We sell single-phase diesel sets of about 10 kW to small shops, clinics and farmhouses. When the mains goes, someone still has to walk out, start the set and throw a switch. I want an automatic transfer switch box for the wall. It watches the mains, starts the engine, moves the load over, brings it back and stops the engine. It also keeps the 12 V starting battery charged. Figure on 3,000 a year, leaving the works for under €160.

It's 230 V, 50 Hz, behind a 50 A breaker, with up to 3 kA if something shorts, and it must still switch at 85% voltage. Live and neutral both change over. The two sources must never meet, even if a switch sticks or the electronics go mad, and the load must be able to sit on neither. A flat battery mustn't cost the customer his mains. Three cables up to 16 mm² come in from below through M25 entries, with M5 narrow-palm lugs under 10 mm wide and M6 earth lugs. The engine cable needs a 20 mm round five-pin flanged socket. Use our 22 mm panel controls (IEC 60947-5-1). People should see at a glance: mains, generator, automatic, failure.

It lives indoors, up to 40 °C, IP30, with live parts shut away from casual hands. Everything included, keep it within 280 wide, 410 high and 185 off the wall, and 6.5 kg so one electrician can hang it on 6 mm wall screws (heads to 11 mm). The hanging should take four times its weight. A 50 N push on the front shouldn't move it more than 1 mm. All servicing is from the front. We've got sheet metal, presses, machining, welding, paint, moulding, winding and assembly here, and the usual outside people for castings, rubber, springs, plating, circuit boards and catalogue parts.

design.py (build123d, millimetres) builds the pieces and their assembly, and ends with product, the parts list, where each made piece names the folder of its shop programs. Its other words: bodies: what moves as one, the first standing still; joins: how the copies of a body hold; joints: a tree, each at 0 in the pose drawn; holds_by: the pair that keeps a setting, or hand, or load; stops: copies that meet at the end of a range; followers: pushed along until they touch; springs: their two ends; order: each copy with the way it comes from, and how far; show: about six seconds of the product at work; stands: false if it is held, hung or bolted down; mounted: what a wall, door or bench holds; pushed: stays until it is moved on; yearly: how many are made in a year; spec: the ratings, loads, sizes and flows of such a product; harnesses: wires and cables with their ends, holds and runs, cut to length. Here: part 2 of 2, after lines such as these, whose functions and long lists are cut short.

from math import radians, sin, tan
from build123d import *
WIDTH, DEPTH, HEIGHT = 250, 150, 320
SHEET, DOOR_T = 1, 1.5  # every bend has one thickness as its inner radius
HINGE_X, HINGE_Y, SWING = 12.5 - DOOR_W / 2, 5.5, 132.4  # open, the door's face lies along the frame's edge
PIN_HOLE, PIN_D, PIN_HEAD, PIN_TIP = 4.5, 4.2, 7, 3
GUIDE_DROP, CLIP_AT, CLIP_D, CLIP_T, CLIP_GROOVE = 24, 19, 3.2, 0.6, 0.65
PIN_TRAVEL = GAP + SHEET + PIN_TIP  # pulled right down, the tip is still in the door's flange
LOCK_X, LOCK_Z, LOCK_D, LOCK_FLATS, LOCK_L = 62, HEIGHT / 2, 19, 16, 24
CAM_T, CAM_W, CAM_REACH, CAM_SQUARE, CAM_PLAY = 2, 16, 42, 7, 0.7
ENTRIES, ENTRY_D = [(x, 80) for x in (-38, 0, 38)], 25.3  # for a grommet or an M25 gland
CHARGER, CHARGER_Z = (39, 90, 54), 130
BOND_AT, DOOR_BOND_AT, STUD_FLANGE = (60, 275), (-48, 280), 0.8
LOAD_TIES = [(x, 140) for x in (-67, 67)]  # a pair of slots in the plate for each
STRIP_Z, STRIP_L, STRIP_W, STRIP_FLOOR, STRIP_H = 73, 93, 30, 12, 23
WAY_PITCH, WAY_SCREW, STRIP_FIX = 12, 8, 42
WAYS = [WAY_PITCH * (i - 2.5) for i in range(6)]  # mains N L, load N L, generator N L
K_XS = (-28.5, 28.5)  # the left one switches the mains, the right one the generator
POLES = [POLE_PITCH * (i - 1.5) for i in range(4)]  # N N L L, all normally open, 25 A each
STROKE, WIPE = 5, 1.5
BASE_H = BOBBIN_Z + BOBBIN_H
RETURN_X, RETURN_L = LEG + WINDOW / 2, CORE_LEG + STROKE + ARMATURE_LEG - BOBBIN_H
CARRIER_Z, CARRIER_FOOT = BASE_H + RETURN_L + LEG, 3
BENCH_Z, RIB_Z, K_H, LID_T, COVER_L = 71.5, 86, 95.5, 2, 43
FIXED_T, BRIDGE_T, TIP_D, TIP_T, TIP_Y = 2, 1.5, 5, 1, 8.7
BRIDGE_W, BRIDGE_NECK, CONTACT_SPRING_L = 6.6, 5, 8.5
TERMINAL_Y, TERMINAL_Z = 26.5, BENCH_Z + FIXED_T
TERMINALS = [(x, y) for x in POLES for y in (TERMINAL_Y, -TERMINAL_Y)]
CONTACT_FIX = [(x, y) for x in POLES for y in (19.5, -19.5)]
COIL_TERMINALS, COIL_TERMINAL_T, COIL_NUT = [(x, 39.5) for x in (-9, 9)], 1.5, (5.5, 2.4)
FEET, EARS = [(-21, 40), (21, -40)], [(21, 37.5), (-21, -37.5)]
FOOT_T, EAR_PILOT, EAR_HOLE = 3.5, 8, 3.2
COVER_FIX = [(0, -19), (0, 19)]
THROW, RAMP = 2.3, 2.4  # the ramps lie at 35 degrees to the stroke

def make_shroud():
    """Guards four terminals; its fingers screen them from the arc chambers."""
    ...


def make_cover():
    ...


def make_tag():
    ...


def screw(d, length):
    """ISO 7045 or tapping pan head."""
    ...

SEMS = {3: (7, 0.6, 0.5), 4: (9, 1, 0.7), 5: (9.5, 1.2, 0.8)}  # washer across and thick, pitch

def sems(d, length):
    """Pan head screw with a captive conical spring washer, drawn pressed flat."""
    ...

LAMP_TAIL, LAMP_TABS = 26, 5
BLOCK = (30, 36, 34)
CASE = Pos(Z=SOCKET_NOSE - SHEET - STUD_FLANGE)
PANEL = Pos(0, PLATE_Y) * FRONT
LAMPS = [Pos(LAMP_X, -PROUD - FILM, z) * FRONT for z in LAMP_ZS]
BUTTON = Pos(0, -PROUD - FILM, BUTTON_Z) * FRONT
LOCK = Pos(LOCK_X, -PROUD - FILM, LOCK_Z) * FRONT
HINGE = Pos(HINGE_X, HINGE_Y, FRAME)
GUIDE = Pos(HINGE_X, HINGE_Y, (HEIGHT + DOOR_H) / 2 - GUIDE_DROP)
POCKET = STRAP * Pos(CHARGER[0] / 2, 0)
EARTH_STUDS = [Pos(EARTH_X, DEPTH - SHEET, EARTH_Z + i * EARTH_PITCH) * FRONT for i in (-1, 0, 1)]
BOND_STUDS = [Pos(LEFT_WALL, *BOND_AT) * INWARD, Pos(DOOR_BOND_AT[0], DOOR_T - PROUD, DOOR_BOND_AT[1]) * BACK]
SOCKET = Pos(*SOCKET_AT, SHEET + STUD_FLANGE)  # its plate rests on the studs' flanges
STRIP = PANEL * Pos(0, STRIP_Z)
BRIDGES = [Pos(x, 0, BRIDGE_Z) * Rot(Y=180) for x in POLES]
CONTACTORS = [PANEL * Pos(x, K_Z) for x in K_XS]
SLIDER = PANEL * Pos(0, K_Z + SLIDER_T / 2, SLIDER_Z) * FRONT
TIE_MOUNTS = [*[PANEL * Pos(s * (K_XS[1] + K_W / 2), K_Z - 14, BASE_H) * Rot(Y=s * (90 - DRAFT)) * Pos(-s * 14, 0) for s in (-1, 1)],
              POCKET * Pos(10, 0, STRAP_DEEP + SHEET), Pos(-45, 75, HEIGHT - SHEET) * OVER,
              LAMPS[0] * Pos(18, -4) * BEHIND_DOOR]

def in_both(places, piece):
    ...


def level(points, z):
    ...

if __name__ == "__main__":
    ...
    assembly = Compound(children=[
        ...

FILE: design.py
        *in_both(level(CONTACT_FIX, TERMINAL_Z), screw(2.2, 6.5)),  # Contact screw
        *in_both(level(TERMINALS, TERMINAL_Z), sems(4, 10)),  # Terminal screw
        *in_both([Pos(Z=RIB_Z) * Rot(Z=end) for end in (0, 180)], make_shroud()),  # Shroud
        *in_both([Pos(Z=RIB_Z + LID_T)], make_cover()),  # Contactor cover
        *in_both(level(COVER_FIX, RIB_Z + 2 * LID_T), screw(2.2, 9.5)),  # Cover screw
        *in_both([Pos(-13.5, -16.5, RIB_Z + 2 * LID_T)], make_tag()),  # Tag
        *in_both(level(FEET, FOOT_T), sems(4, 10)),  # Foot screw
    ])
    assembly.move(CASE)


OUT, IN, ABOVE, BELOW, LEFT, RIGHT = [0, -1, 0], [0, 1, 0], [0, 0, 1], [0, 0, -1], [-1, 0, 0], [1, 0, 0]
GREY, BLACK, NYLON, STEEL, COPPER = "#b9bcc6 paint", "black plastic", "PA6-GF30 V0", "steel DC01", "copper ETP"
LAMP = "indicator lamp 10 mm, LED with resistor, 12 V 0.2 W"
PUSH = "latching push button 22 mm, flush head"
SOURCES, AMPS = ("mains", "generator"), 50
WAFER_LOCK = "wafer cam lock 19 x 24, quarter turn"


def made(folder, material, finish):
    return {"folder": folder, "material": material, "finish": finish}


def bought(name, material, finish, **more):
    return {"bought": name, "material": material, "finish": finish, **more}


def thread(male, d, pitch, start, end):
    return [{"male": male, "d": d, "pitch": pitch, "from": [0, 0, start], "to": [0, 0, end]}]


def copies(name, count, lot=0):
    return [f"{name}-{lot * count + i + 1}" for i in range(count)]


def point(place, x=0, y=0, z=0):
    return [round(v, 2) for v in (CASE * place * Pos(x, y, z)).position]


def put(names, way=None, travel=30, **more):
    step = {"put": [names] if isinstance(names, str) else names, **more}
    return {**step, "from": way, "travel": travel} if way else step


def group(name, *steps):
    return {"group": name, "steps": list(steps)}


def contactor(k):
    """Bodies, joins, joints, springs and order of one contactor."""
    n, place, name = k + 1, CONTACTORS[k], SOURCES[k]
    base, core, bobbin, coil, armature, carrier, cap, housing, cover, tag = (f"{piece}-{n}" for piece in (
        "Contactor base", "Core", "Bobbin", "Coil", "Armature", "Carrier", "Carrier cap", "Contact housing", "Contactor cover", "Tag"))
    fixed, fixed_tips, horns, tips = (copies(p, 8, k) for p in ("Fixed contact", "Fixed tip", "Arc plate", "Moving tip"))
    rings, terminals, returns = (copies(p, 2, k) for p in ("Shading ring", "Coil terminal", "Return spring"))
    bridges = copies("Contact bridge", 4, k)
    unit = {
        "bodies": [(name, [carrier, cap, armature])],
        "joins": [*[[a, b, "braze"] for a, b in zip(fixed_tips + horns, fixed * 2)],  # all between electrodes
                  *[[tip, bridges[i // 2], "braze"] for i, tip in enumerate(tips)],
                  *[[ring, core, "glue"] for ring in rings],  # hot-cured epoxy
                  [coil, bobbin, "glue"],  # wound on and varnished
                  [armature, carrier, "press"],  # the dovetails pull, tight or not; the bobbin stops it sliding out
                  *[[coil, t, "solder"] for t in terminals], [tag, cover, "glue"], [cap, carrier, "glue"]],
        "joints": [{"name": name, "type": "slide", "on": "case", "moves": name, "at": point(place, z=CARRIER_Z),
                    "axis": IN, "range": [0, STROKE]}],
        "stops": [{"joint": name, "at": 0, "between": [carrier, housing]},
                  {"joint": name, "at": STROKE, "between": [armature, core]}],
        "followers": [],
        "springs": [{"copy": s, "from": ["case", point(place, x, 0, BASE_H)], "to": [name, point(place, x, 0, BASE_H + RETURN_L)]}
                    for s, x in zip(returns, (-RETURN_X, RETURN_X))],
    }
    loading = []
    for i, spring in enumerate(copies("Contact spring", 4, k)):
        body, seat = f"{name} bridge {i + 1}", place * BRIDGES[i]
        unit["bodies"].append((body, [bridges[i], *tips[2 * i:2 * i + 2]]))
        unit["joints"].append({"name": body, "type": "slide", "on": name, "moves": body, "at": point(seat),
                               "axis": IN, "range": [-WIPE, 0]})  # its working lift
        unit["followers"].append({"joint": body, "between": [tips[2 * i], fixed_tips[2 * i]], "toward": 1})
        unit["springs"].append({"copy": spring, "from": [name, point(seat, z=-BRIDGE_T - CONTACT_SPRING_L)],
                                "to": [body, point(seat, z=-BRIDGE_T)]})
        loading += [put("@" + body, path=[[0, -5.5, 0], [0, 0, 30]]), put(spring, ABOVE, 20)]
    unit["order"] = [
        *[group(f"{name} contact {i + 1}", put(fixed[i]), put([fixed_tips[i], horns[i]], OUT, 15)) for i in range(8)],
        *[group(f"{name} bridge {i + 1}", put(bridges[i]), put(tips[2 * i:2 * i + 2], IN, 10)) for i in range(4)],
        group(f"{name} magnet", put(core), put(rings, OUT, 10)),
        group(f"{name} coil", put(bobbin), put(coil, in_place="wound"), put(terminals, OUT)),
        group(f"{name} carrier", put(carrier), put(armature, ABOVE), *loading),
        group(f"{name} contactor", put(base), put([*copies("Coil nut", 2, k), f"Core cushion-{n}"], OUT, 40),
              put(f"@{name} magnet", OUT, 40), put(f"@{name} coil", OUT, 40),
              put(copies("Coil screw", 2, k), OUT), put(returns, OUT), put(f"@{name} carrier", OUT),
              put(housing, OUT, 70), put([*copies("Housing screw", 2, k), *copies("Terminal nut", 8, k)], OUT, 70),
              *[put(f"@{name} contact {i + 1}", (ABOVE, BELOW)[i % 2], 45) for i in range(8)],
              put(copies("Contact screw", 8, k), OUT),
              put(copies("Terminal screw", 8, k), OUT), put(copies("Shroud", 2, k), OUT), put(cover, OUT),
              put([tag, cap, *copies("Cover screw", 2, k)], OUT)),
    ]
    return unit


# ---- Wiring
# Screws and nuts are slackened to take the lugs, and are drawn home without them; two lugs back to back are drawn as one

def spot(x, y, z):
    return point(Pos(), x, y, z)


def over_plate(*points):
    return [point(PANEL, *p) for p in points]


def tie_at(mount, bundle):
    place = TIE_MOUNTS[mount - 1]
    return {"tie": f"Tie mount-{mount}", "at": point(place, z=4 + bundle / 2), "along": list(place.y_axis.direction)}


def at_way(way):
    return {"on": f"Strip link-{way + 1}", "by": "ring M5", "out": ABOVE, "row": OUT,
            "at": point(STRIP, WAYS[way], WAY_SCREW, STRIP_FLOOR + FIXED_T)}


def at_pole(k, pole, end):
    """Sources come in below (end -1), the load leaves above. The shrouds keep the screws captive, so the lugs are forks."""
    return {"on": copies("Fixed contact", 8, k)[2 * pole + (end < 0)], "by": "fork M4", "out": [0, 0, end], "row": OUT,
            "at": point(CONTACTORS[k], POLES[pole], end * TERMINAL_Y, TERMINAL_Z)}


def at_board(ref, **more):
    return {"board": "Controller board-1", "ref": ref, **more}


def harness(name, after, ends, runs, wires, **holds):
    return {"name": name, "after": after, "ends": ends, "holds": holds, "runs": runs, "wires": wires}


def dressed(*via):
    return {"via": list(via), "dressed": True}


def spiral(*via):
    return {"via": list(via), "cover": "pink spiral"}


def sleeved(*via):
    return {"via": list(via), "cover": "sleeve"}


def power(net, pole, start, end):
    """Each pole has a heavy wire of its own, so two share the current of every conductor."""
    line, colour = (("N", "blue"), ("L", "red"))[pole // 2]
    return [f"{net}_{line}", f"{start}.1", f"{end}.1", f"6 mm2 silicone {colour}", AMPS / 2]


def source_harness(k, net, ref, coil_pin, control_amps):
    """From the strip to one contactor, and on in a sleeve to the board, which feeds the coil."""
    side, x0, ways = 2 * k - 1, K_XS[k], [4 * k + i // 2 for i in range(4)]
    return harness(
        SOURCES[k].title(), BENCH,
        {**{f"way{w}": at_way(w) for w in ways}, **{f"pole{i}": at_pole(k, i, -1) for i in range(4)},
         "pcb": at_board(ref, keyed=f"{coil_pin}-way housing"),
         **{f"a{i + 1}": {"on": terminal, "by": "fork M3", "out": ABOVE, "row": OUT,
                          "at": point(CONTACTORS[k], *COIL_TERMINALS[i], BASE_H)}
            for i, terminal in enumerate(copies("Coil terminal", 2, k))}},
        [*[dressed(f"way{w}", 0, *over_plate(((2 * WAYS[w] + x0 + x) / 3, 108, 33), ((WAYS[w] + 3 * (x0 + x)) / 4, 103, 58)), f"pole{i}")
           for i, (w, x) in enumerate(zip(ways, POLES))],
         ["pole1", 36, "y"], ["pole2", 36, "y"],
         sleeved("y", 46, *over_plate((side * 60, 120, 50)), "t", 120,
                 *over_plate((side * 61, 186, 45), (side * 50, 197, 45), (side * 28, 203, 45)), "pcb"),
         ["a1", 40, "pcb"], ["a2", 40, "pcb"]],
        [*[power(net, i, f"way{w}", f"pole{i}") for i, w in enumerate(ways)],
         [f"{net}_L", "pole2.1", "pcb.1", "0.75 mm2 brown", control_amps], [f"{net}_N", "pole1.1", "pcb.3", "0.75 mm2 blue", control_amps],
         [f"{net}_N", "pcb.3", "a1.1", "0.5 mm2 blue", 0.065], [f"{net}_COIL", f"pcb.{coil_pin}", "a2.1", "0.5 mm2 black", 0.065]],
        y={"at": point(PANEL, side * 42, 117, 56), "along": [side, 0, 0]}, t=tie_at(k + 1, 5))


def load_harness(k):
    """Neutral up the left side, live up the right, to the nearer contactor; jumpers go on to the other one."""
    side, poles = 2 * k - 1, (2 * k, 2 * k + 1)
    outer, inner = poles[::-side]

    def beside(*points):
        return over_plate(*[(side * x, h, z) for x, h, z in points])

    return harness(
        ("Load neutral", "Load live")[k], BENCH,
        {"way": at_way(2 + k), **{f"{source}{i}": at_pole(n, i, 1) for n, source in enumerate(SOURCES) for i in poles}},
        [dressed("way", 0, *beside((11, 107, 12), (26, 113, 9), (50, 109, 7), (64, 117, 6)), "t"),
         dressed("t", 0, *beside((68, 163, 16), (70, 173, 42), (77, 191, 64), (72, 205, 68), (61, 210, 71)), f"{SOURCES[k]}{outer}"),
         dressed("t", 0, *beside((72, 166, 14), (76, 178, 36), (76, 196, 51), (62, 208, 57), (44, 210, 61)), f"{SOURCES[k]}{inner}"),
         *[dressed(f"mains{i}", 0, *over_plate((POLES[i] - 19, 213, 74), (POLES[i], 219, 80), (POLES[i] + 18, 212, 87)), f"generator{i}")
           for i in poles]],
        [*[power("LOAD", i, "way", f"{SOURCES[k]}{i}") for i in poles], *[power("LOAD", i, f"mains{i}", f"generator{i}") for i in poles]],
        t={"tie": "Mounting plate-1", "at": point(PANEL, *LOAD_TIES[k], 5), "along": ABOVE})


BENCH = "Tie mount-2"
CHARGER_PLUG = {"by": "Mini-Fit 2", "at": spot(-92, 106, 62), "row": RIGHT}
HARNESSES = [
    source_harness(0, "MAINS", "J1", 7, 0.3), source_harness(1, "GEN", "J2", 6, 0.1), load_harness(0), load_harness(1),
    harness("Charger supply", "@panel",
            {"pcb": at_board("J3", keyed="3-way housing"),
             "ac": {"on": "Charger-1", "by": "lead", "at": point(POCKET, 0, CHARGER[1] / 2, CHARGER[2] / 2), "out": ABOVE}},
            [sleeved("ac", 110, *over_plate((-85, 203, 20), (-54, 205, 22), (-45, 216, 31)), "pcb")],
            [["MAINS_N", "ac.1", "pcb.1", "0.5 mm2 blue", 0.2], ["CHARGER", "ac.2", "pcb.3", "0.5 mm2 brown", 0.2]]),
    harness("Charger output", "@panel",
            {"dc": {"on": "Charger-1", "by": "lead", "at": point(POCKET, 0, -CHARGER[1] / 2, CHARGER[2] / 2), "out": BELOW},
             "plug": {**CHARGER_PLUG, "out": ABOVE, "mates": "Engine.plug"}},
            [["dc", 30, "plug"]], [["GND", "dc.1", "plug.1", "0.5 mm2 black", 1], ["BAT", "dc.2", "plug.2", "0.5 mm2 red", 1]]),
    harness("Engine", "@socket",  # soldered to the socket on the bench, and brought in with it
            {"pcb": at_board("J5", after="@panel", fitted_in_place=True),
             "socket": {"on": "Control socket-1", "by": "solder", "at": point(SOCKET, z=12), "out": ABOVE,
                        "pins": {str(i): point(SOCKET * p, z=12) for i, p in enumerate(PolarLocations(4.5, 5), 1)}},
             "plug": {**CHARGER_PLUG, "out": BELOW, "mates": "Charger output.plug"}},
            [spiral("pcb", 180, *over_plate((-40, 235, 42), (-52, 204, 36), (-78, 196, 36), (-91, 178, 53)), "t"), spiral("t", 110, "y"),
             spiral("y", 19.5, "socket"), ["plug", 30, "y"]],
            [*[[net, f"pcb.{i}", f"socket.{i}", f"0.75 mm2 {colour}", 3] for i, (net, colour) in enumerate(
                (("GND", "black"), ("BAT", "red"), ("CRANK", "white"), ("FUEL_A", "orange"), ("FUEL_B", "grey")), 1)],
             ["GND", "plug.1", "socket.1", "0.5 mm2 black", 1], ["BAT", "plug.2", "socket.2", "0.5 mm2 red", 1]],
            t={**tie_at(3, 8), "after": "@panel"}, y={"at": spot(-73, 110, 32), "along": BELOW}),
    harness("Door", "@panel",  # plugged into the board before the hood goes on, and onto the lamps once the door hangs
            {"pcb": at_board("J6"),
             "button": {"on": "Switch block-1", "by": "screw", "at": point(BUTTON, 0, BLOCK[1] / 2, -25), "out": ABOVE,
                        "row": RIGHT, "pitch": 15},
             **{f"lamp{i}": {"on": f"Lamp-{i}", "by": "flag 2.8", "at": point(p, z=-LAMP_TAIL), "out": RIGHT, "row": ABOVE,
                             "pitch": LAMP_TABS} for i, p in enumerate(LAMPS, 1)}},
            [spiral("pcb", 65, spot(-32, 104, 298), "roof"), spiral("roof", 155, spot(-62, 45, 290), "t"),
             spiral("t", 28, "y1", 28, "y2", 28, "y3", 28, "y4", 58, "button"), *[[f"y{i}", 42, f"lamp{i}"] for i in (1, 2, 3, 4)]],
            [*[["+12V", f"pcb.{2 * i - 1}", f"lamp{i}.1", "AWG24 flex red", 0.02] for i in (1, 2, 3, 4)],
             *[[f"LAMP{i}", f"pcb.{2 * i}", f"lamp{i}.2", "AWG24 flex grey", 0.02] for i in (1, 2, 3, 4)],
             ["AUTO", "pcb.9", "button.1", "AWG24 flex yellow", 0.01], ["GND", "pcb.10", "button.2", "AWG24 flex black", 0.01]],
            roof=tie_at(4, 7), t={**tie_at(5, 7), "after": "@door"},
            **{f"y{i}": {"at": point(p, 18, -30, -14), "along": BELOW} for i, p in enumerate(LAMPS, 1)}),
    harness("Door bond", "@door",
            {end: {"on": f"Earth bond stud-{i + 1}", "by": "ring M4", "at": point(BOND_STUDS[i], z=STUD_FLANGE), "out": way}
             for i, (end, way) in enumerate((("case", BELOW), ("door", LEFT)))},
            [["case", 140, "door"]], [["PE", "case.1", "door.1", "4 mm2 flex green-yellow"]]),
]

BOTH = {key: items + contactor(1)[key] for key, items in contactor(0).items()}
PAST_JAMB = [[60, 0, 0], [0, -170, 0]]
OVER_RAIL = [[0, 0, 40], [0, -150, 0]]
OVER_JUMPERS = [[0, 0, 14], [0, -70, 0], [0, 0, -13], [0, -80, 0]]  # the hood slides on its slots
HINGE_PIN = ["Sprung pin-1", "Pin tail-1", "Pin clip-1"]
LENSES = ["Red lens-1", "Green lens-1", "Green lens-2", "Red lens-2"]

product = {
    "name": "Generator automatic transfer switch box",
    "yearly": 3000,
    "pieces": {
        "Shell": made("shell", STEEL, GREY),
        "Floor": made("floor", STEEL, GREY),
        "Roof": made("roof", STEEL, GREY),
        "Wall lug": made("lug", STEEL, GREY),
        "Door": made("door", STEEL, GREY),
        "Face film": made("face_film", "PC", "#26252b plastic"),
        "Pin guide": made("pin_guide", STEEL, GREY),
        "Fixed pin": made("fixed_pin", "mild steel S235", GREY),
        "Sprung pin": made("sprung_pin", "free-cutting steel 11SMnPb30", "zinc steel"),
        "Cam": made("lock_cam", STEEL, "zinc steel"),
        "Strap": made("strap", STEEL, GREY),
        "Socket plate": made("socket_plate", STEEL, "zinc steel"),
        "Mounting plate": made("plate", "galvanised steel DX51D", GREY),
        "Hood": made("hood", STEEL, GREY),
        "Controller board": made("board", "FR4", "green plastic"),
        "Strip body": made("strip_body", NYLON, BLACK),
        "Strip link": made("strip_link", COPPER, "tin"),
        "Strip guard": made("strip_guard", "PC V0", "clear"),
        "Strip label": made("strip_label", "PC", "white plastic"),
        "Contactor base": made("base", NYLON, BLACK),
        "Core cushion": made("core_cushion", "silicone", "black rubber"),
        "Core": made("core", "electrical steel M400-50A", "steel"),
        "Armature": made("armature", "electrical steel M400-50A", "steel"),
        "Shading ring": made("shading_ring", COPPER, "copper"),
        "Bobbin": made("bobbin", NYLON, BLACK),
        "Coil": made("coil", "copper winding", "copper"),
        "Coil terminal": made("coil_terminal", "brass C260", "tin"),
        "Return spring": made("return_spring", "spring steel", "steel"),
        "Carrier": made("carrier", NYLON, "#27408b plastic"),
        "Carrier cap": made("carrier_cap", "PC V0", "#27408b plastic"),
        "Interlock slider": made("interlock_slider", "PBT-GF30 V0", "white plastic"),
        "Contact bridge": made("bridge", COPPER, "silver"),
        "Moving tip": made("tip", "silver contact AgNi", "silver"),
        "Fixed tip": made("tip", "silver contact AgNi", "silver"),
        "Contact spring": made("contact_spring", "spring steel", "steel"),
        "Contact housing": made("housing", NYLON, BLACK),
        "Fixed contact": made("fixed_contact", COPPER, "silver"),
        "Arc plate": made("arc_plate", STEEL, "silver"),
        "Shroud": made("shroud", NYLON, "white plastic"),
        "Contactor cover": made("cover", NYLON, "#38383e plastic"),
        "Tag": made("tag", "PC", "white plastic"),
        "Pin spring": made("pin_spring", "stainless steel 304", "stainless steel"),
        "Plate stud": bought("weld stud ISO 13918 PT M6x20", "steel", "steel", threads=thread(True, 6, 1, 1, 20)),
        "Strap stud": bought("weld stud M4x10, flange 9", "steel", "steel", threads=thread(True, 4, 0.7, 1, 10)),
        "Socket stud": bought("weld stud M4x10, flange 9", "steel", "steel", threads=thread(True, 4, 0.7, 1, 10)),
        "Earth stud": bought("earthing weld stud M6x20, flange 14", "steel", "steel", threads=thread(True, 6, 1, 1, 20)),
        "Earth bond stud": bought("earthing weld stud M4x10, flange 9", "steel", "steel", threads=thread(True, 4, 0.7, 1, 10)),
        **{name: {"bought": size} for size, names in {
            "ISO4032 M6": ("Spacer nut", "Nut M6"), "ISO4032 M4": ("Nut M4", "Terminal nut"),
            "ISO4032 M5": ("Way nut",), "ISO10511 M4": ("Strap nut", "Socket plate nut"),
            "ISO4032 M3": ("Coil nut",), "ISO10511 M3": ("Socket nut",), "ISO7089 M6": ("Washer M6",),
            "DIN6799 3.2": ("Pin clip",), "STANDOFF M3x10": ("Standoff",), "CLINCH M4": ("Clinch nut",),
            "ISO7045 M3x6": ("Board screw",), "ISO7045 M3x8": ("Socket screw",), "TAPPING 2.9x9.5": ("Housing screw", "Link screw"),
            "TAPPING 2.2x6.5": ("Guard screw", "Contact screw"), "TAPPING 2.2x9.5": ("Cover screw",),
        }.items() for name in names},
        **{f"{use} screw": bought(f"pan head screw M{d}x{length} with captive conical spring washer", "steel", "zinc steel",
                                  threads=thread(True, d, SEMS[d][2], 0, SEMS[d][1] - length))
           for use, d, length in (("Coil", 3, 8), ("Way", 5, 10), ("Cam", 4, 8), ("Terminal", 4, 10), ("Foot", 4, 10), ("Strip", 4, 20))},
        **{f"Lock washer {d}": bought(f"serrated lock washer DIN 6798 A for {d}", "steel", "zinc steel") for d in ("M4", "M6")},
        "Pin tail": bought("ISO 8752 slotted pin 3 x 24", "steel", "zinc steel"),
        "Stop sleeve": bought("spacer sleeve 8 x 6 x 12", "brass", "nickel"),
        "Cam washer": bought("ISO 7093 wide washer 4.3 x 12", "steel", "zinc steel"),
        "Tie mount": bought("adhesive cable tie mount 13 x 13", "PA6", BLACK),
        "Grommet": bought("membrane grommet for a 25 mm hole", "rubber", "black rubber"),
        "Control socket": bought("round flanged socket 20 mm, 5 pins, 10 A", "zinc", "nickel", grams=25),
        "Charger": bought("battery charger module 230 V, 13.8 V 1 A 14 W", "PC-ABS V0", BLACK, grams=140),
        "Lamp": bought(LAMP, "PC", BLACK, grams=3, threads=thread(True, 10, 0.75, 0, -14)),
        "Red lens": bought(LAMP, "PC", "#f01e14 plastic"),
        "Green lens": bought(LAMP, "PC", "#35cf96 plastic"),
        "Lamp nut": bought("panel nut M10x0.75", "PA6", BLACK, threads=thread(False, 10, 0.75, 0, 9)),
        "Button body": bought(PUSH, "PA6", BLACK, grams=10, threads=thread(True, 22, 1, 0, -14)),
        "Button bezel": bought(PUSH, "aluminium", "chrome"),
        "Button cap": bought(PUSH, "PC", "#3fd977 plastic"),
        "Button nut": bought("panel nut M22x1", "PA6", BLACK, threads=thread(False, 22, 1, 0, 8)),
        "Switch block": bought("clip-on switch block, 1 NO, 10 A", "PA6", BLACK, grams=25),
        "Lock barrel": bought(WAFER_LOCK, "zinc", "chrome", threads=thread(True, LOCK_D, 1, 0, 1 - LOCK_L)),
        "Lock plug": bought(WAFER_LOCK, "zinc", "#2377bd paint", threads=thread(False, 4, 0.7, 0.2 - CAM_T - LOCK_L, 8 - LOCK_L)),
        "Lock nut": bought("panel nut M19x1", "steel", "zinc steel", threads=thread(False, LOCK_D, 1, 0, 4)),
        "Key head": bought("cam lock key", "PP", BLACK),
        "Key blade": bought("cam lock key", "brass", "nickel"),
        "Key ring": bought("split key ring 22 mm", "steel", "nickel"),
        "Key tie": bought("cable tie 2.5 mm", "PA6", "white plastic", flexible=True),
    },
    "bodies": {
        "case": ["Shell-1"],
        "door": ["Door-1", "Face film-1", "Fixed pin-1", "Pin guide-1", "Pin spring-1", "Stop sleeve-1",
                 *copies("Lamp", 4), *LENSES, *copies("Lamp nut", 4), "Button body-1", "Button bezel-1", "Button nut-1",
                 "Switch block-1", "Lock barrel-1", "Lock nut-1", "Earth bond stud-2", "Lock washer M4-2", "Nut M4-2", "Tie mount-5"],
        "lock": ["Lock plug-1", "Cam-1", "Cam washer-1", "Cam screw-1"],
        "button": ["Button cap-1"],
        "hinge pin": HINGE_PIN,
        "interlock": ["Interlock slider-1"],
        **dict(BOTH["bodies"]),
    },
    "joins": [
        # TIG along back, sides, mitres and the frame's inner corners; the seams are drawn unfilled
        ["Floor-1", "Shell-1", "weld"], ["Roof-1", "Shell-1", "weld"], ["Fixed pin-1", "Door-1", "weld"],
        *[[lug, "Shell-1", "weld"] for lug in (*copies("Wall lug", 2), "Strap-1")], ["Pin guide-1", "Door-1", "weld"],  # spots
        *[[s, "Shell-1", "weld"] for s in (*copies("Plate stud", 4), *copies("Earth stud", 3), "Earth bond stud-1", "Strap stud-1")],
        *[[s, "Floor-1", "weld"] for s in copies("Socket stud", 2)],
        ["Earth bond stud-2", "Door-1", "weld"],  # studs by capacitor discharge
        ["Face film-1", "Door-1", "glue"], ["Strip label-1", "Mounting plate-1", "glue"],
        ["Charger-1", "Strap-1", "clamp"], ["Pin tail-1", "Sprung pin-1", "press"],
        *[[m, on, "glue"] for m, on in zip(copies("Tie mount", 5), (*copies("Contact housing", 2), "Strap-1", "Roof-1", "Door-1"))],
        *[[s, "Mounting plate-1", "press"] for s in copies("Standoff", 4) + copies("Clinch nut", 6)],  # clinched
        *[[g, "Floor-1", "snap"] for g in copies("Grommet", 3)],
        ["Switch block-1", "Button body-1", "clamp"],  # by its own latch
        *[["Key ring-1", key, "linked"] for key in copies("Key head", 2)],
        ["Key tie-1", "Wall lug-1", "tie"], ["Key tie-1", "Key ring-1", "tie"],
        *BOTH["joins"],
    ],
    "joints": [
        {"name": "door", "type": "hinge", "on": "case", "moves": "door", "at": point(HINGE), "axis": BELOW,
         "range": [0, SWING], "holds_by": "hand"},
        {"name": "lock", "type": "hinge", "on": "door", "moves": "lock", "at": point(LOCK), "axis": OUT, "range": [0, 90],
         "holds_by": ["Lock plug-1", "Lock barrel-1"]},
        {"name": "button", "type": "slide", "on": "door", "moves": "button", "at": point(BUTTON), "axis": IN, "range": [0, 3],
         "holds_by": ["Button cap-1", "Button body-1"]},
        {"name": "hinge pin", "type": "slide", "on": "door", "moves": "hinge pin", "at": point(GUIDE), "axis": BELOW,
         "range": [0, PIN_TRAVEL]},
        *BOTH["joints"],
        {"name": "interlock", "type": "slide", "on": "case", "moves": "interlock", "at": point(SLIDER), "axis": RIGHT,
         "range": [THROW / 2 - RAMP, RAMP - THROW / 2]},
    ],
    "stops": [{"joint": "door", "at": 0, "between": ["Door-1", "Shell-1"]},
              {"joint": "door", "at": SWING, "between": ["Face film-1", "Shell-1"]}, *BOTH["stops"]],
    "followers": [*BOTH["followers"],
                  {"joint": "interlock", "between": ["Interlock slider-1", *copies("Carrier", 2)], "pushed": True}],
    "springs": [{"copy": "Pin spring-1", "from": ["door", point(GUIDE, z=SHEET)], "to": ["hinge pin", point(GUIDE, z=CLIP_AT)]},
                *BOTH["springs"]],
    "harnesses": HARNESSES,
    "order": [
        put("Shell-1"),
        put([*copies("Plate stud", 4), *copies("Earth stud", 3)], OUT, DEPTH),
        put(["Earth bond stud-1", "Strap stud-1"], path=PAST_JAMB), put("Strap-1", path=PAST_JAMB),
        put(copies("Wall lug", 2), IN), put("Floor-1", BELOW, 40), put(copies("Socket stud", 2), path=OVER_RAIL),
        put("Roof-1", OUT, 160),
        *BOTH["order"],
        group("strip", put("Strip body-1"), put(copies("Way nut", 12), OUT), put(copies("Strip link", 6), OUT),
              put([*copies("Link screw", 6), *copies("Way screw", 12)], OUT)),
        group("panel", put("Mounting plate-1"), put(copies("Standoff", 4) + copies("Clinch nut", 6), IN),
              put("Controller board-1", OUT),
              put([*copies("Board screw", 4), "Strip label-1"], OUT), put("@strip", OUT), put(copies("Strip screw", 2), OUT),
              put("@mains contactor", OUT), put("Interlock slider-1", RIGHT), put("@generator contactor", RIGHT, 60),
              put(copies("Foot screw", 4), OUT, 100), put("Tie mount-1", LEFT), put("Tie mount-2", RIGHT)),
        group("socket", put("Socket plate-1"), put("Control socket-1", BELOW), put(copies("Socket screw", 3), BELOW),
              put(copies("Socket nut", 3), ABOVE)),
        put(copies("Grommet", 3), BELOW),
        put("@socket", path=[[0, 0, 16], [0, -40, 0], [0, 0, 34], [0, -150, 0]]),  # forward of the plate's studs, then over the rail
        put(copies("Socket plate nut", 2), path=OVER_RAIL),
        put("Charger-1", path=[[0, 0, 60], *PAST_JAMB]), put("Lock washer M4-1", path=PAST_JAMB),
        put(["Nut M4-1", "Strap nut-1"], path=PAST_JAMB),
        put("Tie mount-3", path=PAST_JAMB), put("Tie mount-4", path=[[0, 0, -50], [0, -DEPTH, 0]]),
        put(copies("Spacer nut", 4), OUT, DEPTH), put("@panel", OUT, DEPTH), put("Hood-1", path=OVER_JUMPERS),
        put(copies("Lock washer M6", 3), OUT, DEPTH), put(copies("Washer M6", 7), OUT, DEPTH), put(copies("Nut M6", 7), OUT, DEPTH),
        put("Strip guard-1", OUT, DEPTH), put(copies("Guard screw", 2), OUT, DEPTH),
        group("pin spring", put("Stop sleeve-1"), put("Pin spring-1", ABOVE)),
        group("hinge pin", put("Sprung pin-1"), put("Pin tail-1", IN)),
        group("door", put("Door-1"), put(["Pin guide-1", "Earth bond stud-2"], IN), put("Fixed pin-1", BELOW),
              put("Face film-1", OUT), put("@pin spring", IN),
              put("@hinge pin", path=[[0, 0, -40], [0, 20, 0]]), put("Pin clip-1", IN),
              put("Lock washer M4-2", IN), put(["Nut M4-2", "Tie mount-5"], IN),
              *[put([lamp, lens], OUT) for lamp, lens in zip(copies("Lamp", 4), LENSES)], put(copies("Lamp nut", 4), IN),
              put(["Button body-1", "Button bezel-1", "Button cap-1"], OUT, 40), put("Button nut-1", IN), put("Switch block-1", IN),
              put(["Lock barrel-1", "Lock plug-1"], OUT, 45), put("Lock nut-1", IN, 50), put("Cam-1", IN, 40),
              put("Cam washer-1", IN), put("Cam screw-1", IN, 40)),
        put("@door", turn={"at": point(HINGE, y=-PIN_HEAD / 2), "axis": RIGHT, "angle": 8}, path=[[0, 0, 5], [0, -80, 0]],
            aside={pin: [0, 0, -PIN_TRAVEL] for pin in HINGE_PIN}),
        group("keys", put(["Key head-1", "Key blade-1"]), put(["Key head-2", "Key blade-2"], RIGHT),
              put("Key ring-1", in_place="opened")),
        put("@keys", ABOVE, 50), put("Key tie-1", in_place="tied"),
    ],
    "show": [{"move": {"button": 3}, "seconds": 0.5}, {"light": True, "seconds": 0.7}, {"move": {"door": 105}, "seconds": 1.5},
             *[{"move": {source: to}, "seconds": 0.6} for source in SOURCES for to in (STROKE, 0)],
             {"move": {"door": 0}, "seconds": 1.2}, {"move": {"lock": 90}, "seconds": 0.5}],
    "stands": False,
    "mounted": copies("Wall lug", 2),
    "spec": {"volts": 230, "amps": AMPS, "hz": 50, "ka": 3, "watts_lost": 20, "ip": 30, "grams": 5700,
             "mates": [["Door-1", "22 mm hole"], ["Button body-1", "22 mm device"],
                       *[[name, "stud M6", point(p, z=STUD_FLANGE), OUT] for name, p in zip(copies("Earth stud", 3), EARTH_STUDS)],
                       *[["Floor-1", "gland hole M25", spot(*at, 0), BELOW] for at in ENTRIES]]},
}
